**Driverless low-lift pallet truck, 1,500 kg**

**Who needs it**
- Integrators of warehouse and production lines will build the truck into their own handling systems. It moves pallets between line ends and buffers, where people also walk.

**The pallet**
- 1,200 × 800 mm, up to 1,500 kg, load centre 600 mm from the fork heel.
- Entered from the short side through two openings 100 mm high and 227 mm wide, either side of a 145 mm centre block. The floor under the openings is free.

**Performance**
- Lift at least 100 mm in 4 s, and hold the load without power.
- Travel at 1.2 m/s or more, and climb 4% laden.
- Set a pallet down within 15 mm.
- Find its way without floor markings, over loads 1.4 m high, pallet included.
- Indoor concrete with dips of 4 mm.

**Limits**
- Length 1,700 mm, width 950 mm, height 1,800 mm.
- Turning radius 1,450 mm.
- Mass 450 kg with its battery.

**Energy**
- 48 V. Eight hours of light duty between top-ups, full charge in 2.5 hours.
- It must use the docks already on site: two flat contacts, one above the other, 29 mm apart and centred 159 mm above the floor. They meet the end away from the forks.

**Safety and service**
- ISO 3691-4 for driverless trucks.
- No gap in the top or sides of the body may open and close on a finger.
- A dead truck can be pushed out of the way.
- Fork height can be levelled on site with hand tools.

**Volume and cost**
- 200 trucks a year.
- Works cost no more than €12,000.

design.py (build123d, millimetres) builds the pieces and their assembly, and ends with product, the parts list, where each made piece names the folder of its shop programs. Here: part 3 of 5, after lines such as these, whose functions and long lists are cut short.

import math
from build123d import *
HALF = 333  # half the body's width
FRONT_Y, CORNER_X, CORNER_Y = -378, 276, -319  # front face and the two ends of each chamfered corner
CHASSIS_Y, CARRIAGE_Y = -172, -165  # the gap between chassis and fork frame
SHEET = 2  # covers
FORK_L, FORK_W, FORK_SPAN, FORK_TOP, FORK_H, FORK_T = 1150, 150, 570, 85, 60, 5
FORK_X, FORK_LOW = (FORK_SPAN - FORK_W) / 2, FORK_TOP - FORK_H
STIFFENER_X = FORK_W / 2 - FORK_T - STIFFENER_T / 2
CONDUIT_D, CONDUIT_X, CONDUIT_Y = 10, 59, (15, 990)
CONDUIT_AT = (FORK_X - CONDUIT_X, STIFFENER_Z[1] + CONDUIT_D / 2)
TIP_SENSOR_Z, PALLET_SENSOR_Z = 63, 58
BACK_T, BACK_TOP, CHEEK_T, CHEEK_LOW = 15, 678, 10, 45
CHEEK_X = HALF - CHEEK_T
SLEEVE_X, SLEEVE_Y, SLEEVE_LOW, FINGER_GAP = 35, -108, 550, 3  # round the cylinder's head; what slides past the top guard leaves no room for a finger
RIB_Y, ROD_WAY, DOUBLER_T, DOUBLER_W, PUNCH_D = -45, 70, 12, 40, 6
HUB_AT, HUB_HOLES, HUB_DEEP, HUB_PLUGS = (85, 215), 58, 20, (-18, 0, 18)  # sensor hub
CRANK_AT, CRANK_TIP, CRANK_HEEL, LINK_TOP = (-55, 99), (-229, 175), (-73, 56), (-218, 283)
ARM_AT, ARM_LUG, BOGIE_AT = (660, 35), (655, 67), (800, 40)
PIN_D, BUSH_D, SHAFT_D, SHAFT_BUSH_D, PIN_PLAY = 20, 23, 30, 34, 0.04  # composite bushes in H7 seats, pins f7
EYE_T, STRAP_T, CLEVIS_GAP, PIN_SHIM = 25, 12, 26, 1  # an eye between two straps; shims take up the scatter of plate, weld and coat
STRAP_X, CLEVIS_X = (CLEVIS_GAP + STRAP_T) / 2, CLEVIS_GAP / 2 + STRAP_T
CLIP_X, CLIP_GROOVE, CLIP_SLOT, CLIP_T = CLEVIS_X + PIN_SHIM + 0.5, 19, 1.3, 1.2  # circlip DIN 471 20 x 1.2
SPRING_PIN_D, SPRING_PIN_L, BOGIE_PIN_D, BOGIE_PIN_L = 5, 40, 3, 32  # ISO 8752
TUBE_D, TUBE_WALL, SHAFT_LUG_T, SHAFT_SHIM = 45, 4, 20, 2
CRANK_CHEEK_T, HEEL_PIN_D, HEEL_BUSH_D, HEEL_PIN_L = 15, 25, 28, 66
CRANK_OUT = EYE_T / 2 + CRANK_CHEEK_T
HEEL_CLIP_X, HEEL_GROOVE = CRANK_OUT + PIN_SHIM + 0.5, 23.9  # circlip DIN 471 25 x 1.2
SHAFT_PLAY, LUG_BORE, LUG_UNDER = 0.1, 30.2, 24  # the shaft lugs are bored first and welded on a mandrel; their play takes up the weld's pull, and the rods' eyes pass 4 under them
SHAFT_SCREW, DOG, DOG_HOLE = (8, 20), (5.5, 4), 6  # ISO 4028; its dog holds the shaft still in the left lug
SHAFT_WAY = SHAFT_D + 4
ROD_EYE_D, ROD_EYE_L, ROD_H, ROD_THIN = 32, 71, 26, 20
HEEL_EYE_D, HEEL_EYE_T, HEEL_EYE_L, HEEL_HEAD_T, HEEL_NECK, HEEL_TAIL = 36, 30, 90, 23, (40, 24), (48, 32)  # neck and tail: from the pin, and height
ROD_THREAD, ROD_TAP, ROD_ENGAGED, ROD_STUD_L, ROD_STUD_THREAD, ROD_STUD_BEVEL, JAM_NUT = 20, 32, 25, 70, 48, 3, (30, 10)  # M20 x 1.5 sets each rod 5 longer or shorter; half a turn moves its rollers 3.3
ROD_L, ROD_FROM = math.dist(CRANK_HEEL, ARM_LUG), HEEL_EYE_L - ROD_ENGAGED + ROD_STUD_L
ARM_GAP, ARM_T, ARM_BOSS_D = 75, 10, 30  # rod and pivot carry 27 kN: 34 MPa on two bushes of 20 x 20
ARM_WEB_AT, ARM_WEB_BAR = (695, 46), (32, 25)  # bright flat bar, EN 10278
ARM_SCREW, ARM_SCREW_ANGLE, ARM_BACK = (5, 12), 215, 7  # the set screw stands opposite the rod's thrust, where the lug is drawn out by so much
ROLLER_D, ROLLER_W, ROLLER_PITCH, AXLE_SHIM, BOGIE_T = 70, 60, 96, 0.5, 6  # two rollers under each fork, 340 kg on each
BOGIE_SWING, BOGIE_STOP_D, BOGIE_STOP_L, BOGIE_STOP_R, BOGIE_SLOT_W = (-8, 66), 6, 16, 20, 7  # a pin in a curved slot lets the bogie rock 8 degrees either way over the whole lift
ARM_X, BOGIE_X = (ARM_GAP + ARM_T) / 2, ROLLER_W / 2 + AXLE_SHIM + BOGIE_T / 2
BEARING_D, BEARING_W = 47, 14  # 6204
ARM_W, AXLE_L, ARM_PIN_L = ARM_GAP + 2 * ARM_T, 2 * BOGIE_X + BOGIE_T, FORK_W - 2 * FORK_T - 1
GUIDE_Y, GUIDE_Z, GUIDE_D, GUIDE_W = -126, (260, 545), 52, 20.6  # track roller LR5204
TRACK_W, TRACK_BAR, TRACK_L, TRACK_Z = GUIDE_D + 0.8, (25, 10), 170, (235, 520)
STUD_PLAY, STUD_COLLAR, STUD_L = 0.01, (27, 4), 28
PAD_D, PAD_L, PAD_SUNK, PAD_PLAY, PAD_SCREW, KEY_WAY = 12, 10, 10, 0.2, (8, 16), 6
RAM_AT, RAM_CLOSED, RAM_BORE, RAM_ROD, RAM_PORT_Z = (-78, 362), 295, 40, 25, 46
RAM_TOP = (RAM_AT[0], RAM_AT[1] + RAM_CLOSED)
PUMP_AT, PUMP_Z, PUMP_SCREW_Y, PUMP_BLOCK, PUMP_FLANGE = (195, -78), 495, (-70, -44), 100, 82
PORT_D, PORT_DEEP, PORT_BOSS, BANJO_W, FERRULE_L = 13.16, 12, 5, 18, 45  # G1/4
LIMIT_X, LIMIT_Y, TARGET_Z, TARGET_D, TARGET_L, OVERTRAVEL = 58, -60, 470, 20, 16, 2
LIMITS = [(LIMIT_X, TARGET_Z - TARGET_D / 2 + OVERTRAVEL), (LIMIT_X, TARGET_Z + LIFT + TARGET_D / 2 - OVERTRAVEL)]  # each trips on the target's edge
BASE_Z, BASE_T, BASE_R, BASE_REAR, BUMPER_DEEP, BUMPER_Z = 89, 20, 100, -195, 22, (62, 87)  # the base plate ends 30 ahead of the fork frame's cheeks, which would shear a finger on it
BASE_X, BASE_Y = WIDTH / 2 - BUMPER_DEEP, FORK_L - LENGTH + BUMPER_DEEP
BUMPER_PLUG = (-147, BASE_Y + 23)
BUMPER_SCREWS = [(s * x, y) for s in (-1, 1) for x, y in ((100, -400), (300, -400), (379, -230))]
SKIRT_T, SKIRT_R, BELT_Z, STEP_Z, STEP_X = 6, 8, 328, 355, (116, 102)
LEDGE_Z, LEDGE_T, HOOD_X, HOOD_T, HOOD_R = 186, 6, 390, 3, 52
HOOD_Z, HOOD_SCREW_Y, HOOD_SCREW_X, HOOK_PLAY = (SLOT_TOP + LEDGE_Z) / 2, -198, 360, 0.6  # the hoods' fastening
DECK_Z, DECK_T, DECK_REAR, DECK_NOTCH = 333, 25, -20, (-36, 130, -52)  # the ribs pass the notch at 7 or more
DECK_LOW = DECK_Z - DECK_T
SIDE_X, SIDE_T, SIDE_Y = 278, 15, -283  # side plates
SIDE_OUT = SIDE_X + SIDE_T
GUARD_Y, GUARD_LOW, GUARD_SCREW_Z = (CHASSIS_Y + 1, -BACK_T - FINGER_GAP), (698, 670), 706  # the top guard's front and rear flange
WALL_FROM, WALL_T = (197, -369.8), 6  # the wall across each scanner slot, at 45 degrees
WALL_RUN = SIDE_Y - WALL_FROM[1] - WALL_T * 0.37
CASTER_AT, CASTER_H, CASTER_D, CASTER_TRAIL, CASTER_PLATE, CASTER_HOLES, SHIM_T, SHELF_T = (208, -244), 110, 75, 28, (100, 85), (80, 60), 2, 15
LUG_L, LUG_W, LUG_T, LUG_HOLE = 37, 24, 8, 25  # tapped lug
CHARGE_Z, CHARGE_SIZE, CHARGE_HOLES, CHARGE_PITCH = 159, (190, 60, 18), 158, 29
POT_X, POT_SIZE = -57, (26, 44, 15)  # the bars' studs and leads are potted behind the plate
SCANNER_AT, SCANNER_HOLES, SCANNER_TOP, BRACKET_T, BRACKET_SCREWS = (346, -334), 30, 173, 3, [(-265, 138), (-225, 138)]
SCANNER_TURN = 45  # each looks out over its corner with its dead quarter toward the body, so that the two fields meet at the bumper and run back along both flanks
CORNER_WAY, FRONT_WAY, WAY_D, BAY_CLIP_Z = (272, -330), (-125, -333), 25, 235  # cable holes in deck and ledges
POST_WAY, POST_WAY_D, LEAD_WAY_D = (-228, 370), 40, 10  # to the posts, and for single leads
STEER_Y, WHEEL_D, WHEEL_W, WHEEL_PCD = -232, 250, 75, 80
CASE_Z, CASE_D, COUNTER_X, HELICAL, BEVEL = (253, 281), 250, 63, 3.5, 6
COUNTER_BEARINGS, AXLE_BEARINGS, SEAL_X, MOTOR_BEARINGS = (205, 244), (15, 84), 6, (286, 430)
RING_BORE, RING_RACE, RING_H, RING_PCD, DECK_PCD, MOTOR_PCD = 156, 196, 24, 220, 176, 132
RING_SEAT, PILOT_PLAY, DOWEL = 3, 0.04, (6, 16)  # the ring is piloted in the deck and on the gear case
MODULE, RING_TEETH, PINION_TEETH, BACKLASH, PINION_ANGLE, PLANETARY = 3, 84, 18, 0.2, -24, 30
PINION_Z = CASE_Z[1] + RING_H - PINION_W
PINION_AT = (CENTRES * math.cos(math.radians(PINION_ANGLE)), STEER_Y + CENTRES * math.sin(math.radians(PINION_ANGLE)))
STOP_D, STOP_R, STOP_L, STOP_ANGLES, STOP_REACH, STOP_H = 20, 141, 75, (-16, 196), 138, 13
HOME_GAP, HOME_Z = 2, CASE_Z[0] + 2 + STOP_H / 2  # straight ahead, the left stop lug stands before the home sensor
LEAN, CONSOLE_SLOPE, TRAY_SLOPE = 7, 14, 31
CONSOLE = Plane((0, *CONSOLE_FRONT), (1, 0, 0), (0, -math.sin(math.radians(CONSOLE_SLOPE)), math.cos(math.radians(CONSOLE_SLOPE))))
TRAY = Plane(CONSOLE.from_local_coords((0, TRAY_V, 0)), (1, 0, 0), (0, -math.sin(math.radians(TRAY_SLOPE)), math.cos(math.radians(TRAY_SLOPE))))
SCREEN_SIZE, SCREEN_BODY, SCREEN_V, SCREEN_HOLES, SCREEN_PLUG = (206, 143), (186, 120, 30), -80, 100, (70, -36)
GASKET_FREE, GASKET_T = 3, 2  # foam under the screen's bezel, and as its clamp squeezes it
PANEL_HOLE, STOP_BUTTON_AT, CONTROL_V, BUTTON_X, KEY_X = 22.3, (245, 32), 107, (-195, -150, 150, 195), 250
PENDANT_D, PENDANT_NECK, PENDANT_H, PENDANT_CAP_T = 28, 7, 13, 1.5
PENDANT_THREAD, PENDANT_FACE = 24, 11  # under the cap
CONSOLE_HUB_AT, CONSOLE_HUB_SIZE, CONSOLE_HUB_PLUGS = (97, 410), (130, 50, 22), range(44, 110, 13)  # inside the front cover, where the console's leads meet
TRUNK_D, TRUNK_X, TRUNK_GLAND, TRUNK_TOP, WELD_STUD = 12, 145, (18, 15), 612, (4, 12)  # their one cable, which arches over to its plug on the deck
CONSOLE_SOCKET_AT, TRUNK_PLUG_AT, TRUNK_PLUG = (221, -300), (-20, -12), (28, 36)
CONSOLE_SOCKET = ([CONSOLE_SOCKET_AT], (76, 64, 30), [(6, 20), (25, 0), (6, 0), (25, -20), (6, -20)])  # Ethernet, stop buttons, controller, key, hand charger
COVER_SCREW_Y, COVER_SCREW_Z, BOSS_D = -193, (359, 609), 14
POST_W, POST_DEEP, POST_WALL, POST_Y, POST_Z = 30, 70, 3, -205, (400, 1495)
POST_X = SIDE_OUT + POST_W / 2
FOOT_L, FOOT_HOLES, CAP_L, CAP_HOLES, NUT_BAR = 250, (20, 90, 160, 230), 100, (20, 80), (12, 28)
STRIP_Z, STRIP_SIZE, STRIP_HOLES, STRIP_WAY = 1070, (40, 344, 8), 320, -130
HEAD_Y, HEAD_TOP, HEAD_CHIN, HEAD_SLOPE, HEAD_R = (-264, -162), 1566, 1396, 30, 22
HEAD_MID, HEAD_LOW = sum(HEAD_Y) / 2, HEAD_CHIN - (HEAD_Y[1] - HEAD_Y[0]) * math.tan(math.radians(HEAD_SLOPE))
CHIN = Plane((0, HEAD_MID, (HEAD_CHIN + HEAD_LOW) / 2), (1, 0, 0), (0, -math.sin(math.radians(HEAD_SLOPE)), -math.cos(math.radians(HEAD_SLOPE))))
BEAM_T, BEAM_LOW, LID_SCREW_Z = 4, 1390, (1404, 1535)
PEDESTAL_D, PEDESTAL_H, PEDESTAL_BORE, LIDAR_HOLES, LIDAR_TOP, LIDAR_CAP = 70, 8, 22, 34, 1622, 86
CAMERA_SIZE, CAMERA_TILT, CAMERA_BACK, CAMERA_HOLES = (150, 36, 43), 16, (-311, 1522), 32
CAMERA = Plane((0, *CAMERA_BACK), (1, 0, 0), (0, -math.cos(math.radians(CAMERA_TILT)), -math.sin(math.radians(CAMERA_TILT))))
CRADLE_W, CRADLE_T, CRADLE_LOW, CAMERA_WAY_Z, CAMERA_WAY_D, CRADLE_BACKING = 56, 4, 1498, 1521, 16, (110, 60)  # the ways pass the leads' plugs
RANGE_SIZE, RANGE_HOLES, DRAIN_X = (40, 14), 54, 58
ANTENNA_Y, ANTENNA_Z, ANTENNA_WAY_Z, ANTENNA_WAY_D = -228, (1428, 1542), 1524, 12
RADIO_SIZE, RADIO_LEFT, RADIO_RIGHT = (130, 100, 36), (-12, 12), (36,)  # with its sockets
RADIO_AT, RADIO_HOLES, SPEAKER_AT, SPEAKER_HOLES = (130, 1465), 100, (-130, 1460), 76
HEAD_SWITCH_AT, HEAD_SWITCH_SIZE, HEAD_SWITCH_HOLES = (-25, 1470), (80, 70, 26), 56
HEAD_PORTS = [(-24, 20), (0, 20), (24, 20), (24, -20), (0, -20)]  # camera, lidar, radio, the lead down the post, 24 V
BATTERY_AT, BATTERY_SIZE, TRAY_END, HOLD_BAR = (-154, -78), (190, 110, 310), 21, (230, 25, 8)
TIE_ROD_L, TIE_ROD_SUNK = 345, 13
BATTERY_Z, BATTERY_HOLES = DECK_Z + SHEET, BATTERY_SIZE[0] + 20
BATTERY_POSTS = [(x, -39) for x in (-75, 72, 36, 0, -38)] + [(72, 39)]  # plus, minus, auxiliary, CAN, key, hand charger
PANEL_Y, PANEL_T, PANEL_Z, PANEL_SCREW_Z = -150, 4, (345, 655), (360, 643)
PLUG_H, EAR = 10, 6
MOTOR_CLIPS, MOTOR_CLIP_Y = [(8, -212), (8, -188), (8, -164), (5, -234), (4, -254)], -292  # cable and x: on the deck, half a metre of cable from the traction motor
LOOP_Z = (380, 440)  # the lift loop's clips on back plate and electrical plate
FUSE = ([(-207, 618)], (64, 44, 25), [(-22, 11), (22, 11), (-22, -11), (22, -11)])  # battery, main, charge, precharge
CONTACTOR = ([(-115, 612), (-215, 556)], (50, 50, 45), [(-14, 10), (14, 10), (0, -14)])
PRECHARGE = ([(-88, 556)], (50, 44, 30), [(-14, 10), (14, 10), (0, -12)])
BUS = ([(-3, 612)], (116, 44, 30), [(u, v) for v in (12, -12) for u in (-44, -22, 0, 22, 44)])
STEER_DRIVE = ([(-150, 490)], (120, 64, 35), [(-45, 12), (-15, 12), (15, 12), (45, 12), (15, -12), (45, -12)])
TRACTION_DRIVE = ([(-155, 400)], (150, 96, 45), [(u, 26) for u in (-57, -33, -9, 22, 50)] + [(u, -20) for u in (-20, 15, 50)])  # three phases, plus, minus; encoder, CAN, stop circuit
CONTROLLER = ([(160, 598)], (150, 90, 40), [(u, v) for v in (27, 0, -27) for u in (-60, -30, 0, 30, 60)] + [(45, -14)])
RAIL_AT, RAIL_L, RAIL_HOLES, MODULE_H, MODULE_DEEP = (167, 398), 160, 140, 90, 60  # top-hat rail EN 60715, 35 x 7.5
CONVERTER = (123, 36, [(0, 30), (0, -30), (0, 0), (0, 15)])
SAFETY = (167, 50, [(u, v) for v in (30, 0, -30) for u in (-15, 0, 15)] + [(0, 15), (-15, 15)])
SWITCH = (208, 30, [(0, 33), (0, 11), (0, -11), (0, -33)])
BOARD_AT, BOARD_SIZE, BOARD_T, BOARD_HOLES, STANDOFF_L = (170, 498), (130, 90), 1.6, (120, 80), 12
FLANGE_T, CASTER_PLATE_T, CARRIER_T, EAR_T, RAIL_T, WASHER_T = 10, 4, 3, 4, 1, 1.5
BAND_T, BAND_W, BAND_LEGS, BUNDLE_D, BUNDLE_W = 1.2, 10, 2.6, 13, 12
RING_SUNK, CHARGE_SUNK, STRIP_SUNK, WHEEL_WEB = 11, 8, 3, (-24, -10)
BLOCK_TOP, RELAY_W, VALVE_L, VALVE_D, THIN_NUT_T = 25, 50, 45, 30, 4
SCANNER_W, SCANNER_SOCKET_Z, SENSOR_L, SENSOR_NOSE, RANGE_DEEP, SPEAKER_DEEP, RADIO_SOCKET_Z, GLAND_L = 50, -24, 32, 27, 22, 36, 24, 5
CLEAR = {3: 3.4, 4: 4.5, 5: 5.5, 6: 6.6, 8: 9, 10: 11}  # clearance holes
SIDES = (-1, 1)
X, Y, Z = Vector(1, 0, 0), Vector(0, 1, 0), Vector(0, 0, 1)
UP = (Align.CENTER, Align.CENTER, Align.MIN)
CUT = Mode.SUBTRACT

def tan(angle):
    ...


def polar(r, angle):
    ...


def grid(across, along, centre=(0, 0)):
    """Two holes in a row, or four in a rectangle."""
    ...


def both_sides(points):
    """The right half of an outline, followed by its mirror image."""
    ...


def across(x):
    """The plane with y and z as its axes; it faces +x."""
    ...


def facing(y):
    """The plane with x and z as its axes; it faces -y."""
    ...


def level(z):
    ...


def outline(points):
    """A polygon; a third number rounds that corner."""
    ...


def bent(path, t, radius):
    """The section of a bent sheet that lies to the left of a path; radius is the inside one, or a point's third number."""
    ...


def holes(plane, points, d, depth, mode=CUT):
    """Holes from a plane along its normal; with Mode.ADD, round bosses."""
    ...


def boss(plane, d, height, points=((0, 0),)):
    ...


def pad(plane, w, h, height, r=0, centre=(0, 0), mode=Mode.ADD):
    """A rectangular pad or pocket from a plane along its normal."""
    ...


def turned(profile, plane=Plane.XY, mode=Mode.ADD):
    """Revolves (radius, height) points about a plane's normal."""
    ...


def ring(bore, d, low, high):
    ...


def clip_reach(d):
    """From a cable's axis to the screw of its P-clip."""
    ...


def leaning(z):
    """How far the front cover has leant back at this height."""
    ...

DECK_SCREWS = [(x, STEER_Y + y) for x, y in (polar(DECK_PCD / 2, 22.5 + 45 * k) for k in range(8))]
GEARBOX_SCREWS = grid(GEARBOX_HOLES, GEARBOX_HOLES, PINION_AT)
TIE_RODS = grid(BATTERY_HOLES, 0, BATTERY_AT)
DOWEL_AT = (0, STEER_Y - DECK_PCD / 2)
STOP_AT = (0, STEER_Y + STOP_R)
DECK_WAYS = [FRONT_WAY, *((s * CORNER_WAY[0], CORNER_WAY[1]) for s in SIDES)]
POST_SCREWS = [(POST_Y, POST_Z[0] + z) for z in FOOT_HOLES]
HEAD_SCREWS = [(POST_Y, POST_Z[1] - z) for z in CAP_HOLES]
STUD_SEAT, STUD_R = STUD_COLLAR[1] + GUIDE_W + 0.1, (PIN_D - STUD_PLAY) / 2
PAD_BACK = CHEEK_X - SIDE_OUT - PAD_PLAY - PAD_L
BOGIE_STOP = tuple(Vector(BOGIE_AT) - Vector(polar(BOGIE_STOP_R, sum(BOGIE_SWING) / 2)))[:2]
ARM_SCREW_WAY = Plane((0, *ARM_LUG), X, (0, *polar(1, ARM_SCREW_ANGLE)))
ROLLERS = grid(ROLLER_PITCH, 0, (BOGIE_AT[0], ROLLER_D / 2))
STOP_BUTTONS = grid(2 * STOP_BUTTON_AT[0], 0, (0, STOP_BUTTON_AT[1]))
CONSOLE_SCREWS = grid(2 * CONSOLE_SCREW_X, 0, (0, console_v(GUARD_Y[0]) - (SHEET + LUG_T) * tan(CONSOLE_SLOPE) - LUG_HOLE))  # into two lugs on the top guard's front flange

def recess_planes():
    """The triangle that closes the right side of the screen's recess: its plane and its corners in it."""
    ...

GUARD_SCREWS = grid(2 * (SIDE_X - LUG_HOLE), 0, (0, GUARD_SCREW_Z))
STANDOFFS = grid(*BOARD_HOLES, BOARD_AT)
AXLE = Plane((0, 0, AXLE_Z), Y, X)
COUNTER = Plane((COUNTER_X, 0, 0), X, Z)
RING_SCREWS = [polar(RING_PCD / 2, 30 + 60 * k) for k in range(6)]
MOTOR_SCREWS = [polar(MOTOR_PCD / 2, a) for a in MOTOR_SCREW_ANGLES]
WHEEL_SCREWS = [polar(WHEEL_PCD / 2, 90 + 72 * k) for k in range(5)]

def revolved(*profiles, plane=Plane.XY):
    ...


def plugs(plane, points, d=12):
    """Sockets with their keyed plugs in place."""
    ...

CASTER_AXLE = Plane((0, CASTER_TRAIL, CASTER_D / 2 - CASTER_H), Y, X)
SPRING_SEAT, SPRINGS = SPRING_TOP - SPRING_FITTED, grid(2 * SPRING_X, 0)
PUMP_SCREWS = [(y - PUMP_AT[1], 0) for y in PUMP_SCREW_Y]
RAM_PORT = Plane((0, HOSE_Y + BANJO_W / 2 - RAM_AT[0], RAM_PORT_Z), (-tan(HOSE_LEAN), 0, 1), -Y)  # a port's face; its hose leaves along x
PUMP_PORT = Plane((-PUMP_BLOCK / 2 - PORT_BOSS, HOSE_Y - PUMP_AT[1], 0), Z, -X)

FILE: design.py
def make_jam_nut():
    flats, height = JAM_NUT
    with BuildPart() as part:
        extrude(outline([polar(flats / math.sqrt(3), 60 * k) for k in range(6)]), height)
        turned([(0, 0), (flats / 2, 0), (flats / 2 + 2.5, 2), (flats / 2 + 2.5, height - 2), (flats / 2, height), (0, height)], mode=Mode.INTERSECT)
        Hole(ROD_THREAD / 2)
    return part.part


def make_shaft_screw():
    d, length = SHAFT_SCREW
    with BuildPart() as part:
        add(screw("ISO4026", d, length - DOG[1]))
        boss(level(-length), *DOG)
    return part.part


def spring_pin(d, length):
    with BuildPart() as part:
        with Locations((0, 0, -length / 2)):
            Cylinder(d / 2, length)
            chamfer(part.edges().filter_by(GeomType.CIRCLE), d / 5, d / 10)
            Cylinder(0.3 * d, length, mode=CUT)
        with Locations((0, -d / 2, -length / 2)):
            Box(0.12 * d, d, length, mode=CUT)
    return part.part


def make_spring_pin():
    return spring_pin(SPRING_PIN_D, SPRING_PIN_L)


def make_bogie_spring_pin():
    return spring_pin(BOGIE_PIN_D, BOGIE_PIN_L)


def make_bogie_stop():
    return spring_pin(BOGIE_STOP_D, BOGIE_STOP_L)


def make_cheek_plug():
    """Its ribs are left out"""
    r = SHAFT_WAY / 2
    return revolved([(r - 2, -8), (r - 0.6, -8), (r + 0.04, -6), (r + 0.04, 0), (r + 3, 0), (r + 2, 1.5), (0, 1.5), (0, 0), (r - 2, 0)])


def make_pinion_washer():
    return revolved(ring(6.4, 25, 0, WASHER_T))


# ---------------------------------------------------------------- Bought: sensors and controls

def bumper(section):
    """A section (out from the base plate's edge, z) swept round its front and both corners."""
    with BuildPart() as part:
        with BuildLine() as edge:
            FilletPolyline((BASE_X, BASE_REAR), (BASE_X, BASE_Y), (-BASE_X, BASE_Y), (-BASE_X, BASE_REAR), radius=BASE_R)
        sweep(Pos(BASE_X, BASE_REAR) * (Plane.XZ * outline(section)), edge.line)
    return part.part


def make_bumper():
    low, top = BUMPER_Z
    return bumper([(0, low), (14, low), (BUMPER_DEEP, low + 4, 3), (BUMPER_DEEP, low + 10, 1.5), (19, low + 12), (20, low + 17, 1.5), (15, low + 19), (14, top - 1, 2), (0, top)])


def make_bumper_carrier():
    z = BASE_Z - BASE_T
    with BuildPart() as part:
        add(bumper([(-30, z - CARRIER_T), (0, z - CARRIER_T), (0, z), (-30, z)]))
        holes(level(z - CARRIER_T), BUMPER_SCREWS, CLEAR[6], CARRIER_T)
        pad(level(z - 10), 16, 14, 7, 0, BUMPER_PLUG)  # lead's plug
    return part.part


def make_charging_plate():
    w, h, deep = CHARGE_SIZE
    with BuildPart() as part:
        pad(Plane.XY, w, h, deep, 4)
        for s in SIDES:
            pad(level(deep - 5), 138, 20, 5, 0, (0, s * CHARGE_PITCH / 2), CUT)
        pad(level(-POT_SIZE[2]), *POT_SIZE, 4, (POT_X, 0))
        holes(level(3 - POT_SIZE[2]), [(POT_X, s * CHARGE_PITCH / 2) for s in SIDES], 8, deep + POT_SIZE[2])
        holes(Plane.XY, grid(CHARGE_HOLES, CHARGE_PITCH), CLEAR[5], deep)
        holes(level(deep - CHARGE_SUNK), grid(CHARGE_HOLES, CHARGE_PITCH), 11, CHARGE_SUNK)
    return part.part


def make_charging_bar():
    deep = CHARGE_SIZE[2]
    with BuildPart() as part:
        pad(level(deep - 5), 138, 20, 6)
        boss(level(3 - POT_SIZE[2]), 8, deep + POT_SIZE[2] - 5, [(POT_X, 0)])
    return part.part


SCANNER_WINDOW = [(0, -80), (18, -80, 3), (21, -46), (0, -46)]


def make_scanner():
    """Hangs upside down; its socket faces -x, and on that side a spine stands in its dead quarter."""
    with BuildPart() as part:
        pad(level(-46), SCANNER_W, SCANNER_W, 46, 8)
        pad(level(-76), 10, 30, 30, 2, (5 - SCANNER_W / 2, 0))
        turned(SCANNER_WINDOW, mode=CUT)
        plugs(Plane((-SCANNER_W / 2, 0, SCANNER_SOCKET_Z), Y, -X), [(0, 0)])
        holes(level(-8), grid(SCANNER_HOLES, 0), 4, 8)
    return part.part


def make_scanner_window():
    return revolved(SCANNER_WINDOW)


def make_lidar():
    h = LIDAR_TOP - HEAD_TOP - PEDESTAL_H
    with BuildPart() as part:
        turned([(0, 0), (33, 0), (30, h - 11), (LIDAR_CAP / 2, h - 11), (LIDAR_CAP / 2, h - 7), (28, h, 25), (0, h)])
        plugs(Plane.XY.reverse(), [(0, 0)], 16)
        holes(Plane.XY, grid(LIDAR_HOLES, 0), 5, 9)
    return part.part


def make_camera():
    w, h, deep = CAMERA_SIZE
    with BuildPart() as part:
        pad(Plane.XY, w, h, deep - 1, 3)
        boss(level(-GLAND_L), 10, GLAND_L)
        holes(Plane.XY, grid(CAMERA_HOLES, 0), 4, 8)
    return part.part


def make_camera_window():
    w, h, deep = CAMERA_SIZE
    with BuildPart() as part:
        pad(level(deep - 1), w - 2, h - 2, 1, 2)
    return part.part


def make_range_sensor():
    with BuildPart() as part:
        pad(level(-SHEET - RANGE_DEEP), RANGE_HOLES + 12, 26, RANGE_DEEP, 3)
        pad(level(-SHEET), *RANGE_SIZE, SHEET + 1, 3)
        plugs(level(-SHEET - RANGE_DEEP).reverse(), [(0, 0)])
        holes(level(-SHEET - 9), grid(RANGE_HOLES, 0), 4, 9)
    return part.part


def make_antenna():
    low, top = ANTENNA_Z
    with BuildPart() as part:
        extrude(facing(8) * outline([(0, low), (8, low, 3), (8, low + 78), (3, top, 2), (0, top)]), 16)
        boss(across(-GLAND_L), 6, GLAND_L, [(0, ANTENNA_WAY_Z)])
    return part.part


def make_radio():
    with BuildPart() as part:
        pad(Plane.XY, *RADIO_SIZE, 5)
        for s, row in zip(SIDES, (RADIO_LEFT, RADIO_RIGHT)):
            plugs(Plane((s * RADIO_SIZE[0] / 2, 0, RADIO_SOCKET_Z), Y, s * X), [(v, 0) for v in row])
        holes(Plane.XY, grid(RADIO_HOLES, 0), 4, 9)
    return part.part


def make_head_switch():
    with BuildPart() as part:
        pad(Plane.XY, *HEAD_SWITCH_SIZE, 4)
        plugs(level(HEAD_SWITCH_SIZE[2]), HEAD_PORTS)
        holes(Plane.XY, grid(HEAD_SWITCH_HOLES, 0), 4, 9)
    return part.part


def make_speaker():
    with BuildPart() as part:
        pad(Plane.XY, SPEAKER_HOLES + 14, 70, 9, 10)
        turned([(0, 9), (32, 9), (18, 24), (22, 24), (22, SPEAKER_DEEP), (0, SPEAKER_DEEP)])
        turned([(0, 0), (30, 0), (10, 18), (0, 16)], mode=CUT)
        holes(Plane.XY, grid(SPEAKER_HOLES, 0), 4, 9)
    return part.part


def make_light_strip():
    w, length, t = STRIP_SIZE
    with BuildPart() as part:
        pad(Plane.XY, w, length, t, 3)
        chamfer(part.edges().group_by(Axis.Z)[-1], 2)
        boss(level(1 - GLAND_L), 8, GLAND_L, [(0, STRIP_WAY)])
        holes(Plane.XY, [(0, s * STRIP_HOLES / 2) for s in SIDES], CLEAR[3], t)
        holes(level(t - STRIP_SUNK), [(0, s * STRIP_HOLES / 2) for s in SIDES], 7, STRIP_SUNK)
    return part.part


def barrel_sensor(d, reach):
    """Threaded nose below z = 0, lock nut and lead above."""
    with BuildPart() as part:
        turned([(0, -reach), (d / 2, -reach), (d / 2, 22), (5, 22), (5, SENSOR_L), (0, SENSOR_L)])
        extrude(outline([polar(0.77 * d, 60 * k) for k in range(6)]), 4)
    return part.part


def make_inductive_sensor():
    return barrel_sensor(12, SENSOR_NOSE)


def make_photo_sensor():
    return barrel_sensor(18, FORK_T)


def make_sensor_hub():
    with BuildPart() as part:
        pad(Plane.XY, HUB_HOLES + 12, 40, HUB_DEEP, 4)
        plugs(Plane((0, -20, HUB_DEEP / 2), X, -Y), [(u, 0) for u in HUB_PLUGS], 8.5)  # M5 plugs, 6.5 across, which pass the conduits
        plugs(Plane((0, 20, HUB_DEEP / 2), X, Y), [(0, 0)])
        holes(Plane.XY, grid(HUB_HOLES, 0), CLEAR[4], HUB_DEEP)
    return part.part


def make_screen():
    w, h, deep = SCREEN_BODY
    with BuildPart() as part:
        pad(Plane.XY, *SCREEN_SIZE, 2, 3)
        pad(level(-deep), w, h, deep, 4)
        plugs(level(-deep).reverse(), [(SCREEN_PLUG[0], -SCREEN_PLUG[1])])
        holes(level(-deep), grid(SCREEN_HOLES, 0), 4, 9)
    return part.part


def make_screen_gasket():
    with BuildPart() as part:
        pad(level(-GASKET_FREE), SCREEN_SIZE[0] - 2, SCREEN_SIZE[1] - 2, GASKET_FREE, 2)
        pad(level(-GASKET_FREE), SCREEN_BODY[0] + 2, SCREEN_BODY[1] + 2, GASKET_FREE, 4, mode=CUT)
    return part.part


def make_screen_glass():
    with BuildPart() as part:
        pad(level(2), SCREEN_SIZE[0] - 4, SCREEN_SIZE[1] - 4, 1, 2)
    return part.part


DEVICE_DEEP = 36
BARREL = [(0, -DEVICE_DEEP), (10, -DEVICE_DEEP), (10, -16), (11, -16), (11, 0)]  # M22 x 1 behind the panel


def make_stop_button():
    return revolved([*BARREL, (14, 0), (14, 2), (0, 2)])


def make_stop_mushroom():
    return revolved([(0, 2), (9, 2), (9, 6), (16, 6, 1.5), (16, 19, 8), (0, 19)])


def make_push_button():
    return revolved([*BARREL, (13.5, 0), (13.5, 1.5), (12.5, 2.5), (9, 2.5), (9, 1.5), (8.5, 1.5), (8.5, 3), (0, 3)])


def make_key_switch():
    with BuildPart() as part:
        turned([*BARREL, (15, 0), (15, 4), (13, 6), (8, 6), (8, 8), (0, 8)])
        extrude(Plane.XZ.offset(-1) * outline(both_sides([(4, 8), (4, 11), (10, 14, 3), (10, 24, 6)])), 2)
    return part.part


def make_pendant_socket():
    """Its six contacts are sleeves, sunk in the insulator"""
    with BuildPart() as part:
        turned([*BARREL, (17, 0), (17, 3), (PENDANT_D / 2, 3), (PENDANT_D / 2, PENDANT_NECK), (PENDANT_THREAD / 2, PENDANT_NECK), (PENDANT_THREAD / 2, PENDANT_FACE), (0, PENDANT_FACE)])
        holes(level(PENDANT_FACE - 10), [polar(6, 60 * k) for k in range(6)], 2.5, 10)
    return part.part


def make_pendant_cap():
    """Its rim seals on the socket's shoulder; the seal is left out"""
    roof = PENDANT_H - PENDANT_CAP_T
    return revolved([(0, roof), (PENDANT_THREAD / 2, roof), (PENDANT_THREAD / 2, PENDANT_NECK), (PENDANT_D / 2, PENDANT_NECK), (PENDANT_D / 2, PENDANT_H, 1.5), (0, PENDANT_H)])


def make_panel_nut():
    with BuildPart() as part:
        extrude(outline([polar(14.4, 60 * k) for k in range(6)]), 3)
        Hole(11)
    return part.part


# ---------------------------------------------------------------- Bought: supply and control

def make_battery():
    with BuildPart() as part:
        Box(*BATTERY_SIZE, align=UP)
        fillet(part.edges(), 5)
        plugs(level(BATTERY_SIZE[2]), BATTERY_POSTS, 16)
        extrude(facing(32) * bent([(-40, BATTERY_SIZE[2]), (-40, BATTERY_SIZE[2] + 22), (40, BATTERY_SIZE[2] + 22), (40, BATTERY_SIZE[2])], 3, 6), 14)  # handle
    return part.part


def unit(spec, fins=0):
    """A cased unit with two ears, plugs on its front and cooling fins above and below."""
    _, (w, h, deep), sockets = spec
    with BuildPart() as part:
        pad(Plane.XY, w + 4 * EAR, min(h, 20), EAR_T, 4)
        pad(Plane.XY, w, h, deep, 4)
        if fins:
            with Locations((0, 0, deep / 2)), GridLocations((w - 20) / (fins - 1), h, fins, 2):
                Box(6, 12, deep, mode=CUT)
        plugs(level(deep), sockets, 14)
        holes(Plane.XY, grid(w + 2 * EAR, 0), CLEAR[4], EAR_T)
    return part.part


def make_main_fuse():
    return unit(FUSE)


def make_contactor():
    return unit(CONTACTOR)


def make_precharge_relay():
    return unit(PRECHARGE)


def make_bus_block():
    return unit(BUS)


def make_steering_drive():
    return unit(STEER_DRIVE, 9)


def make_traction_drive():
    return unit(TRACTION_DRIVE, 12)


def make_controller():
    return unit(CONTROLLER, 12)


def make_console_socket():
    return unit(CONSOLE_SOCKET)


def make_console_plug():
    """Keyed, with a bayonet ring to grip."""
    d, height = TRUNK_PLUG
    return revolved([(0, 0), (d / 2, 0), (d / 2, 14), (d / 2 - 2, 14), (d / 2 - 2, height - 10), (TRUNK_GLAND[0] / 2, height - 6), (TRUNK_GLAND[0] / 2, height), (0, height)])


HUB_STUDS, HUB_EDGE = grid(CONSOLE_HUB_SIZE[0] + 2 * EAR, 0), Plane((CONSOLE_HUB_AT[0], CONSOLE_HUB_SIZE[1] / 2, CONSOLE_HUB_SIZE[2] / 2), -X, Y)


def make_console_hub():
    """Its ears' holes clear the weld studs' flanges."""
    w, h, deep = CONSOLE_HUB_SIZE
    with BuildPart() as part:
        pad(Plane.XY, w + 4 * EAR, 20, EAR_T, 4)
        pad(Plane.XY, w, h, deep, 4)
        plugs(HUB_EDGE, [(x, 0) for x in CONSOLE_HUB_PLUGS], 11)
        boss(HUB_EDGE, *TRUNK_GLAND, [(TRUNK_X, 0)])
        holes(Plane.XY, HUB_STUDS, CLEAR[4], EAR_T)
        holes(Plane.XY, HUB_STUDS, 7, 1.5)
    return part.part


def make_weld_stud():
    d, length = WELD_STUD
    return revolved([(0, 0), (2.75, 0), (2.75, 0.75), (2.5, 1), (1.77, 1), (1.77, 2), (d / 2, 2), (d / 2, length - 0.4), (d / 2 - 0.4, length), (0, length)])

def make_stud_nut():
    with BuildPart() as part:
        extrude(outline([polar(7 / math.sqrt(3), 60 * k) for k in range(6)]), 3.2)
        turned([(0, 3.2), (3.3, 3.2), (2.8, 5), (0, 5)])
        Hole(WELD_STUD[0] / 2)
    return part.part


def make_rail():
    with BuildPart() as part:
        extrude(across(-RAIL_L / 2) * outline(both_sides([(13.5, 0), (13.5, 6.5), (17.5, 6.5), (17.5, 7.5), (12.5, 7.5), (12.5, RAIL_T)])), RAIL_L)
        holes(Plane.XY, grid(RAIL_HOLES, 0), CLEAR[4], RAIL_T)
    return part.part


def rail_module(spec):
    _, w, sockets = spec
    with BuildPart() as part:
        pad(level(4), w, MODULE_H, MODULE_DEEP - 4, 2)
        extrude(across(-w / 2) * outline(both_sides([(16, 4), (16, 6.5), (17.5, 6.5), (17.5, 7.5)])), w, mode=CUT)
        plugs(level(MODULE_DEEP), sockets, 11)
    return part.part


def make_converter():
    return rail_module(CONVERTER)


def make_safety_relay():
    return rail_module(SAFETY)


def make_ethernet_switch():
    return rail_module(SWITCH)


def make_standoff():
    return revolved(ring(3, 4.2, 0, STANDOFF_L))


def m8_nut(height, collar=0):
    with BuildPart() as part:
        extrude(outline([polar(7.5, 60 * k) for k in range(6)]), height)
        if collar:
            turned([(0, height), (6.1, height), (5.2, height + collar), (0, height + collar)])
        Hole(4)
    return part.part


def make_thin_nut():
    return m8_nut(THIN_NUT_T)


def make_lock_nut():
    return m8_nut(6.8, 2.4)


def make_tie_rod():
    return revolved([(0, -TIE_ROD_L), (3.4, -TIE_ROD_L), (4, 0.6 - TIE_ROD_L), (4, 0), (0, 0)])


def cable_bush(hole, length, wall):
    """Pushed into a hole below z = 0; its ribs are left out"""
    r = hole / 2
    return revolved([(r - wall, -length), (r - 0.5, -length), (r + 0.04, 1.5 - length), (r + 0.04, 0), (r + 2, 0), (r + 2, 1.5, 0.7), (r - wall, 1.5, 1)])


def make_deck_bush():
    return cable_bush(WAY_D, 12, 2)


def make_post_bush():
    return cable_bush(POST_WAY_D, SIDE_T, 2)


def make_lead_bush():
    return cable_bush(LEAD_WAY_D, 10, 1)


def make_camera_bush():
    return cable_bush(CAMERA_WAY_D, 10, 1.5)


def p_clip(d, w=BAND_W, screw_d=4):
    """The cable runs along y; the screw is at +x."""
    loop = facing(w / 2)
    with BuildPart() as part:
        pad(Plane.XY, clip_reach(d) + 5, w, BAND_LEGS, 0, (clip_reach(d) / 2 + 2.5, 0))
        boss(loop, d + 2 * BAND_T, w, [(0, d / 2 + BAND_T)])
        holes(loop, [(0, d / 2 + BAND_T)], d, w)
        holes(Plane.XY, [(clip_reach(d), 0)], screw_d + 0.4, BAND_LEGS)
    return part.part


def make_bundle_clip():
    return p_clip(BUNDLE_D, BUNDLE_W, 5)


def make_power_clip():
    return p_clip(8)


def make_encoder_clip():
    return p_clip(5)


def make_lead_clip():
    return p_clip(4)


def screw(standard, d, length):
    """ISO 4762 cap screw, ISO 7380 button head screw or ISO 4026 set screw."""
    if standard == "ISO4026":
        h, key, head = 0, d / 2, []
    elif standard == "ISO4762":
        r, h, key = {3: 2.75, 4: 3.5, 5: 4.25, 6: 5, 8: 6.5, 10: 8}[d], d, {3: 2.5, 4: 3, 5: 4, 6: 5, 8: 6, 10: 8}[d]
        head = [(r, 0), (r, 0.9 * h), (r - 0.1 * d, h)]
    else:
        r, h, key = {3: 2.85, 4: 3.8, 5: 4.75, 6: 5.25}[d], 0.55 * d, {3: 2, 4: 2.5, 5: 3, 6: 4}[d]
        head = [(r, 0), (r, 0.15 * h), (0.75 * r, 0.75 * h, 0.6 * d), (0.62 * key, h)]
    with BuildPart() as part:
        turned([(0, -length), (0.4 * d, -length), (d / 2, 0.1 * d - length), (d / 2, 0), *head, (0, h)])
        extrude(level(0.45 * h or -key) * outline([polar(key / math.sqrt(3), 60 * k) for k in range(6)]), d, mode=CUT)
    return part.part


# ---------------------------------------------------------------- Where each copy stands; left copies come first

def spots(plane, points=((0, 0),)):
    return [plane.location * Pos(*p) for p in points]


def behind(plane, points=((0, 0),)):
    """The same spots, facing the other way."""
    return [at * Rot(0, 180, 0) for at in spots(plane, points)]


def pair(x, about=(0,), at=Pos()):
    return [Pos(c + s * x, 0, 0) * at for c in about for s in SIDES]


def outward(x, points, about=(0,)):
    """On both sides of each centre line, facing away from it; with a negative x, facing it."""
    return [Pos(c + s * abs(x), *p) * Rot(0, 0, s * math.copysign(90, x)) * Rot(90, 0, 0) for c in about for s in SIDES for p in points]


def crosswise(point, about):
    """Pins that lie across the truck, their cross holes upright."""
    return spots(Plane.YZ, [(*point, c) for c in about])


def turned_round(x, y, z=0):
    return [Pos(-x, y, z) * Rot(0, 0, 180), Pos(x, y, z)]


def turned_over(z):
    return [Pos(0, 0, z) * Rot(0, 180, 0), Pos(0, 0, z)]


def within(frames, places):
    return [frame * at for frame in frames for at in places]


def mirrored(points):
    return [(s * p[0], *p[1:]) for s in SIDES for p in points]


HERE, CENTRE, FORKS = [Pos()], [0], [-FORK_X, FORK_X]
DRIVE, STEERING_GEAR, MESH = [Pos(0, STEER_Y)], [Pos(*PINION_AT)], Rot(0, 0, PINION_ANGLE + 180)
CASTERS, PUMP, RAM = spots(level(CASTER_H), mirrored([CASTER_AT])), [Pos(*PUMP_AT, PUMP_Z)], [Pos(0, *RAM_AT)]
ROD = Pos(0, *CRANK_HEEL) * Rot(math.degrees(math.atan2(ARM_LUG[1] - CRANK_HEEL[1], ARM_LUG[0] - CRANK_HEEL[0])), 0, 0)
GUIDES, POST_OUT = [(GUIDE_Y, z) for z in GUIDE_Z], SIDE_OUT + POST_W
LINK_PINS = [(CRANK_TIP, FORKS), (LINK_TOP, FORKS), (RAM_AT, CENTRE), (RAM_TOP, CENTRE)]
PANEL, CHARGER, SCREEN = facing(PANEL_Y), facing(FRONT_Y), spots(TRAY.offset(GASKET_T), [(0, SCREEN_V)])
BOARD = facing(PANEL_Y + PANEL_T - STANDOFF_L)
RODS = pair(FORK_X, at=ROD)
SCANNERS = [at * Rot(0, 0, -s * SCANNER_TURN) for s, at in zip(SIDES, turned_round(*SCANNER_AT, SCANNER_TOP))]
COVER_INSIDE = Plane((CONSOLE_HUB_AT[0], FRONT_Y + leaning(CONSOLE_HUB_AT[1]), CONSOLE_HUB_AT[1]), -X, (0, 1, -tan(LEAN))).offset(SHEET)
DECK_SOCKET = Plane((*CONSOLE_SOCKET_AT, DECK_Z), Y, Z)
DEVICES = STOP_BUTTONS + [(x, CONTROL_V) for x in (-KEY_X, *BUTTON_X, KEY_X)]
RECESS = recess_planes()[0]
BATTERY_TOP = BATTERY_Z + BATTERY_SIZE[2]
DECK_CLIPS = spots(level(DECK_Z), [(x, MOTOR_CLIP_Y) for _, x in MOTOR_CLIPS])
BAY_LUG = Plane((FRONT_WAY[0] - BUNDLE_D / 2 - BAND_T, FRONT_Y + SKIRT_T, BAY_CLIP_Z), Y, X)  # holds the leads in the wheel bay away from the tyre
HOME = Plane(Vector(0, STEER_Y, HOME_Z) + Vector(polar(STOP_REACH + HOME_GAP + SENSOR_NOSE, STOP_ANGLES[1])), polar(1, STOP_ANGLES[1] + 90), polar(1, STOP_ANGLES[1]))
BANJOS = [RAM[0] * RAM_PORT.location, PUMP[0] * PUMP_PORT.location]
AXLES = [(point, [x]) for x in FORKS for point in ROLLERS]
LOOP_CLIPS = [Plane((HUB_AT[0], y, z), -X, s * Y).location for s, y, z in zip(SIDES, (-BACK_T, PANEL_Y + PANEL_T), LOOP_Z)]
ROOF_Z, NUT_BAR_X = LEDGE_Z - LEDGE_T, SIDE_OUT + POST_WALL + NUT_BAR[0] / 2

PLACES = {
    "Base plate": HERE, "Skirt": HERE, "Deck": HERE, "Side plate": pair(SIDE_X + SIDE_T / 2),
    "Slot wall": [Pos(s * (WALL_FROM[0] + WALL_RUN / 2), WALL_FROM[1] + WALL_RUN / 2) * Rot(0, 0, s * 45) for s in SIDES],
    "Ledge": turned_over(LEDGE_Z - LEDGE_T / 2), "Caster shelf": turned_over(CASTER_H + SHIM_T + SHELF_T / 2),
    "Track bar": [Pos(s * (SIDE_OUT + TRACK_BAR[0] / 2), GUIDE_Y + k * (TRACK_W + TRACK_BAR[1]) / 2, z) for s in SIDES for z in TRACK_Z for k in SIDES],
    "Link lug": pair(FORK_X), "Cylinder lug": pair(STRAP_X), "Pump bracket": [Pos(PUMP_AT[0] + (PUMP_BLOCK + LUG_T) / 2, 0)],
    "Sensor bar": [Pos(LIMIT_X, LIMIT_Y + WALL_T)], "Home bracket": spots(HOME), "Stop pin": [Pos(*STOP_AT, DECK_Z - STOP_L)],
    "Tapped lug": [plane.location for plane in (
        *(Plane((s * (HOOD_X - HOOD_T), HOOD_SCREW_Y, ROOF_Z), -Z, s * X) for s in SIDES),
        *(Plane((s * HOOD_SCREW_X, CHASSIS_Y - HOOD_T, ROOF_Z), -Z, Y) for s in SIDES),
        *(Plane((s * SIDE_X, PANEL_Y + PANEL_T, z), -s * X, -Y) for s in SIDES for z in PANEL_SCREW_Z),
        *(Plane((s * SIDE_X, GUARD_Y[0] + SHEET, GUARD_SCREW_Z), -s * X, -Y) for s in SIDES), BAY_LUG,
        *(Plane((s * (SIDE_OUT - BEAM_T), HEAD_Y[1], z), -s * X, Y) for s in SIDES for z in LID_SCREW_Z))],
    "Console lug": within(spots(CONSOLE.offset(-SHEET), CONSOLE_SCREWS), [Pos(0, LUG_HOLE) * Rot(0, 0, -90)]),
    "Long boss": outward(SIDE_OUT, [(COVER_SCREW_Y, COVER_SCREW_Z[0])]), "Short boss": outward(POST_OUT, [(COVER_SCREW_Y, COVER_SCREW_Z[1])]),

    "Left fork": [Pos(-FORK_X, 0)], "Right fork": [Pos(FORK_X, 0)], "Fork nose": pair(FORK_X), "Fork stiffener": pair(STIFFENER_X, FORKS),
    "Conduit": behind(facing(CONDUIT_Y[0]), mirrored([CONDUIT_AT])),
    "Back plate": HERE, "Left cheek": [Pos(CHEEK_T / 2 - HALF, 0)], "Right cheek": [Pos(HALF - CHEEK_T / 2, 0)],
    "Rib": pair(STRAP_X), "Shaft lug": pair(FORK_X), "Sensor target": spots(facing(-BACK_T), [(LIMIT_X, TARGET_Z)]),
    "Heel beam": HERE, "Inner doubler": turned_round(0, -BACK_T - DOUBLER_T / 2), "Outer doubler": turned_round(0, -BACK_T - DOUBLER_T / 2),
    "Guide stud": outward(-CHEEK_X, GUIDES), "Thrust pad": outward(PAD_BACK + PAD_L / 2 - CHEEK_X, GUIDES),
    "Guide inner": outward(STUD_COLLAR[1] - CHEEK_X, GUIDES), "Guide roller": outward(STUD_COLLAR[1] - CHEEK_X, GUIDES),

    "Crank": pair(FORK_X), "Crank cheek": pair(CRANK_OUT - CRANK_CHEEK_T / 2, FORKS), "Torque tube": crosswise(CRANK_AT, CENTRE), "Cross shaft": [Pos(0, *CRANK_AT) * Rot(0, -90, 0)],
    "Shaft bush": outward(EYE_T / 2, [CRANK_AT], FORKS), "Shaft shim": outward(FORK_X - SHAFT_LUG_T / 2 - SHAFT_SHIM, [CRANK_AT]), "Lift link": pair(STRAP_X, FORKS),
    "Shaft screw": behind(facing(CRANK_AT[0] + (SHAFT_D - SHAFT_PLAY) / 2 + SHAFT_SCREW[1] - DOG[1]), [(-FORK_X, CRANK_AT[1])]),
    "Heel bush": outward(EYE_T / 2, [CRANK_HEEL], FORKS), "Heel pin": crosswise(CRANK_HEEL, FORKS),
    "Heel shim": outward(HEEL_CLIP_X - PIN_SHIM, [CRANK_HEEL], FORKS), "Heel circlip": outward(HEEL_CLIP_X, [CRANK_HEEL], FORKS),
    "Link bush": [at * Pos(0, 0, -EYE_T / 2) for where in LINK_PINS[:2] for at in crosswise(*where)], "Link pin": [at for where in LINK_PINS for at in crosswise(*where)],
    "Pin shim": [at for point, about in LINK_PINS for at in outward(CLEVIS_X, [point], about)],
    "Pin circlip": [at for point, about in LINK_PINS for at in outward(CLIP_X, [point], about)] + outward(STUD_SEAT - CHEEK_X, GUIDES),
    "Push rod": RODS, "Rod stud": within(RODS, spots(facing(ROD_FROM - ROD_STUD_L / 2))), "Jam nut": within(RODS, behind(facing(HEEL_EYE_L))), "Heel eye": RODS,
    "Rod eye": crosswise(ARM_LUG, FORKS), "Rod pin": crosswise(ARM_LUG, FORKS),
    "Arm plate": pair(ARM_X, FORKS), "Arm boss": outward(-ARM_GAP / 2, [ARM_AT], FORKS), "Arm web": crosswise(ARM_WEB_AT, FORKS),
    "Arm bush": outward(ARM_W / 2, [ARM_AT], FORKS) + outward(ROD_EYE_L / 2, [ARM_LUG], FORKS), "Arm pin": outward(FORK_X, [ARM_AT]),
    "Bogie bush": outward(ARM_GAP / 2, [BOGIE_AT], FORKS), "Bogie pin": crosswise(BOGIE_AT, FORKS), "Bogie plate": pair(BOGIE_X, FORKS), "Bogie stop": outward(ARM_W / 2, [BOGIE_STOP], FORKS),
    "Bogie spring pin": within(pair(BOGIE_X, FORKS), [Pos(0, y, z + BOGIE_PIN_L / 2) for y, z in (*ROLLERS, BOGIE_AT)]),
    **dict.fromkeys(("Roller axle", "Load roller"), [at for axle in AXLES for at in crosswise(*axle)]),
    **dict.fromkeys(("Bearing inner", "Bearing outer"), [at for point, about in AXLES for at in outward(ROLLER_W / 2 - BEARING_W, [point], about)]),
    "Axle shim": [at for point, about in AXLES for at in outward(ROLLER_W / 2, [point], about)],
    "Spring pin": pair(FORK_X + STIFFENER_X, at=Pos(0, ARM_AT[0], ARM_AT[1] + 3 + SPRING_PIN_L / 2)),
    "Cylinder barrel": RAM, "Cylinder rod": RAM, "Piston seal": RAM, "Rod wiper": RAM, "Pump block": PUMP, "Pump motor": PUMP,
    "Hose end": BANJOS, "Banjo bolt": within(BANJOS, [Pos(0, 0, BANJO_W)]),

    "Gear case": DRIVE, "Input pinion": DRIVE, "Countershaft": DRIVE, "Wheel shaft": DRIVE, "Wheel centre": DRIVE, "Tyre": DRIVE,
    "Countershaft bearing": within(DRIVE, spots(COUNTER, [(0, 0, z) for z in COUNTER_BEARINGS])),
    "Taper bearing": within(DRIVE, spots(AXLE, [(0, 0, x) for x in AXLE_BEARINGS])), "Shaft seal": within(DRIVE, spots(AXLE.offset(SEAL_X))),
    "Slewing gear": DRIVE, "Slewing ring": DRIVE, "Ring dowel": [Pos(*DOWEL_AT, DECK_LOW + RING_SEAT - DOWEL[1] / 2)], "Motor housing": DRIVE, "Motor stator": DRIVE, "Motor rotor": DRIVE,
    "Motor bearing": [Pos(0, STEER_Y, z) for z in MOTOR_BEARINGS], "Brake disc": DRIVE, "Brake magnet": DRIVE, "Brake lever": DRIVE, "Encoder": DRIVE, "Motor cap": DRIVE,
    "Steering gearbox": STEERING_GEAR, "Steering shaft": within(STEERING_GEAR, [MESH]), "Steering motor": STEERING_GEAR, "Steering rotor": STEERING_GEAR,
    "Steering pinion": [Pos(*PINION_AT, PINION_Z) * MESH], "Pinion washer": behind(level(PINION_Z), [PINION_AT]),
    "Caster shim": CASTERS, "Caster plate": CASTERS, "Caster fork": CASTERS, "Caster rocker": CASTERS, "Caster wheel": CASTERS,
    "Caster cap": within(CASTERS, behind(CASTER_AXLE) + spots(CASTER_AXLE)), "Caster spring": within(CASTERS, spots(level(SPRING_SEAT), SPRINGS)),

    "Front cover": HERE, "Console": spots(CONSOLE), "Rear cover": HERE, "Sleeve side": pair(SLEEVE_X - SHEET / 2), "Sleeve front": [Pos(0, SLEEVE_Y + SHEET / 2)],
    "Top guard": HERE, "Cheek plug": spots(across(HALF), [CRANK_AT]), "Scanner hood": turned_over(HOOD_Z), "Hood hook": turned_over(HOOD_Z),
    "Recess cheek": [Plane(RECESS.origin - 2 * RECESS.origin.X * X, RECESS.x_dir - 2 * RECESS.x_dir.X * X, 2 * RECESS.z_dir.X * X - RECESS.z_dir).location, RECESS.location],
    "Screen": SCREEN, "Screen glass": SCREEN, "Screen gasket": SCREEN, "Screen clamp": SCREEN, "Stop button": spots(CONSOLE, STOP_BUTTONS), "Stop mushroom": spots(CONSOLE, STOP_BUTTONS),
    "Key switch": spots(CONSOLE, DEVICES[2:3]), "Push button": spots(CONSOLE, DEVICES[3:-1]), "Pendant socket": spots(CONSOLE, DEVICES[-1:]), "Pendant cap": spots(CONSOLE, DEVICES[-1:]),
    "Console hub": spots(COVER_INSIDE), "Weld stud": spots(COVER_INSIDE, HUB_STUDS), "Stud nut": spots(COVER_INSIDE.offset(EAR_T), HUB_STUDS),
    "Console socket": spots(DECK_SOCKET), "Console plug": spots(DECK_SOCKET.offset(CONSOLE_SOCKET[1][2]), [TRUNK_PLUG_AT]),
    "Panel nut": behind(CONSOLE.offset(-SHEET), DEVICES), "Left scanner bracket": HERE, "Right scanner bracket": HERE,
    "Scanner": SCANNERS, "Scanner window": SCANNERS, "Bumper": HERE, "Bumper carrier": HERE,
    "Charging plate": spots(CHARGER, [(0, CHARGE_Z)]), "Charging bar": spots(CHARGER, [(0, CHARGE_Z + s * CHARGE_PITCH / 2) for s in SIDES]),

    "Post": turned_round(POST_X, POST_Y), "Foot bar": pair(NUT_BAR_X, at=Pos(0, POST_Y, POST_Z[0])), "Head bar": pair(NUT_BAR_X, at=Pos(0, POST_Y, POST_Z[1] - CAP_L)),
    "Light strip": outward(POST_OUT, [(POST_Y, STRIP_Z)]), "Head shell": HERE, "Head front": HERE, "Head beam": HERE, "Head lid": HERE,
    "Lidar pedestal": [Pos(0, HEAD_MID, HEAD_TOP)], "Lidar": [Pos(0, HEAD_MID, HEAD_TOP + PEDESTAL_H)],
    "Camera cradle": HERE, "Cradle backing": HERE, "Camera": spots(CAMERA), "Camera window": spots(CAMERA), "Range sensor": spots(CHIN), "Antenna": turned_round(HALF, ANTENNA_Y),
    "Radio": spots(facing(HEAD_Y[1]), [RADIO_AT]), "Head switch": spots(facing(HEAD_Y[1]), [HEAD_SWITCH_AT]), "Speaker": spots(facing(HEAD_Y[1]), [SPEAKER_AT]),

    "Battery": [Pos(*BATTERY_AT, BATTERY_Z)], "Battery tray": [Pos(*BATTERY_AT, DECK_Z)], "Battery bar": [Pos(*BATTERY_AT, BATTERY_TOP)],
    "Tie rod": spots(level(DECK_Z - TIE_ROD_SUNK + TIE_ROD_L), TIE_RODS), "Thin nut": spots(level(BATTERY_Z), TIE_RODS), "Lock nut": spots(level(BATTERY_TOP + HOLD_BAR[2]), TIE_RODS),
    "Electrical plate": HERE, "Main fuse": spots(PANEL, FUSE[0]), "Contactor": spots(PANEL, CONTACTOR[0]), "Precharge relay": spots(PANEL, PRECHARGE[0]), "Bus block": spots(PANEL, BUS[0]),
    "Steering drive": spots(PANEL, STEER_DRIVE[0]), "Traction drive": spots(PANEL, TRACTION_DRIVE[0]), "Controller": spots(PANEL, CONTROLLER[0]),
    "Rail": spots(PANEL, [RAIL_AT]), "Converter": spots(PANEL, [(CONVERTER[0], RAIL_AT[1])]), "Safety relay": spots(PANEL, [(SAFETY[0], RAIL_AT[1])]),
    "Ethernet switch": spots(PANEL, [(SWITCH[0], RAIL_AT[1])]), "Standoff": spots(PANEL.offset(-PANEL_T), STANDOFFS), "Output board": spots(BOARD, [BOARD_AT]),
    "Inductive sensor": spots(HOME) + spots(facing(LIMIT_Y), LIMITS),
    "Photo sensor": spots(facing(FORK_L - FORK_T), [(x, TIP_SENSOR_Z) for x in FORKS]) + spots(facing(-BACK_T), [(0, PALLET_SENSOR_Z)]),
    "Sensor hub": spots(facing(-BACK_T), [HUB_AT]),
    "Power clip": DECK_CLIPS[:3], "Encoder clip": DECK_CLIPS[3:4], "Lead clip": DECK_CLIPS[4:] + LOOP_CLIPS,
    "Bundle clip": [BAY_LUG.location * Pos(LUG_HOLE + clip_reach(BUNDLE_D), 0) * Rot(0, 0, 180)],
    "Deck bush": spots(level(DECK_Z), DECK_WAYS) + spots(level(LEDGE_Z), mirrored([CORNER_WAY])), "Post bush": outward(-SIDE_X, [POST_WAY]),
    "Lead bush": spots(facing(-BACK_T - DOUBLER_T), mirrored([CONDUIT_AT])), "Camera bush": behind(facing(HEAD_Y[0] + SHEET + CRADLE_T), [(0, CAMERA_WAY_Z)]),
}

CAP, BUTTON, GRUB = "ISO4762", "ISO7380", "ISO4026"
SCREWS = {  # standard, thread, length, places
    "Bumper screw": (BUTTON, 6, 12, behind(level(BASE_Z - BASE_T - CARRIER_T), BUMPER_SCREWS)),
    "Caster screw": (CAP, 8, 20, within(CASTERS, behind(level(-CASTER_PLATE_T), grid(*CASTER_HOLES)))),
    "Ring screw": (CAP, 10, 30, within(DRIVE, spots(level(CASE_Z[1] + RING_H - RING_SUNK), RING_SCREWS))),
    "Deck screw": (CAP, 8, 40, spots(level(DECK_Z), DECK_SCREWS)),
    "Motor screw": (CAP, 8, 25, within(DRIVE, spots(level(CASE_Z[1] + FLANGE_T), MOTOR_SCREWS))),
    "Wheel screw": (CAP, 10, 25, within(DRIVE, behind(AXLE.offset(WHEEL_WEB[0]), WHEEL_SCREWS))),
    "Gearbox screw": (CAP, 6, 25, spots(level(DECK_Z + FLANGE_T), GEARBOX_SCREWS)),
    "Pinion screw": (CAP, 6, 16, behind(level(PINION_Z - WASHER_T), [PINION_AT])),
    "Pump screw": (CAP, 8, 20, within(PUMP, spots(across(PUMP_BLOCK / 2 + LUG_T), PUMP_SCREWS))),
    "Flange screw": (CAP, 6, 20, within(PUMP, spots(level(BLOCK_TOP + FLANGE_T), grid(PUMP_FLANGE, PUMP_FLANGE)))),
    "Pad screw": (GRUB, *PAD_SCREW, outward(CHEEK_X - PAD_BACK + PAD_SCREW[1], GUIDES)),
    "Arm screw": (GRUB, *ARM_SCREW, pair(ARM_X, FORKS, ARM_SCREW_WAY.offset((PIN_D - PIN_PLAY) / 2 + ARM_SCREW[1]).location)),
    "Post screw": (CAP, 10, 30, outward(-SIDE_X, POST_SCREWS)),
    "Head screw": (CAP, 10, 20, outward(BEAM_T - SIDE_OUT, HEAD_SCREWS)),
    "Guard screw": (BUTTON, 5, 10, spots(facing(GUARD_Y[0]), GUARD_SCREWS)),
    "Cover screw": (BUTTON, 6, 8, outward(HALF, [(COVER_SCREW_Y, z) for z in COVER_SCREW_Z])),
    "Console screw": (BUTTON, 5, 10, spots(CONSOLE, CONSOLE_SCREWS)),
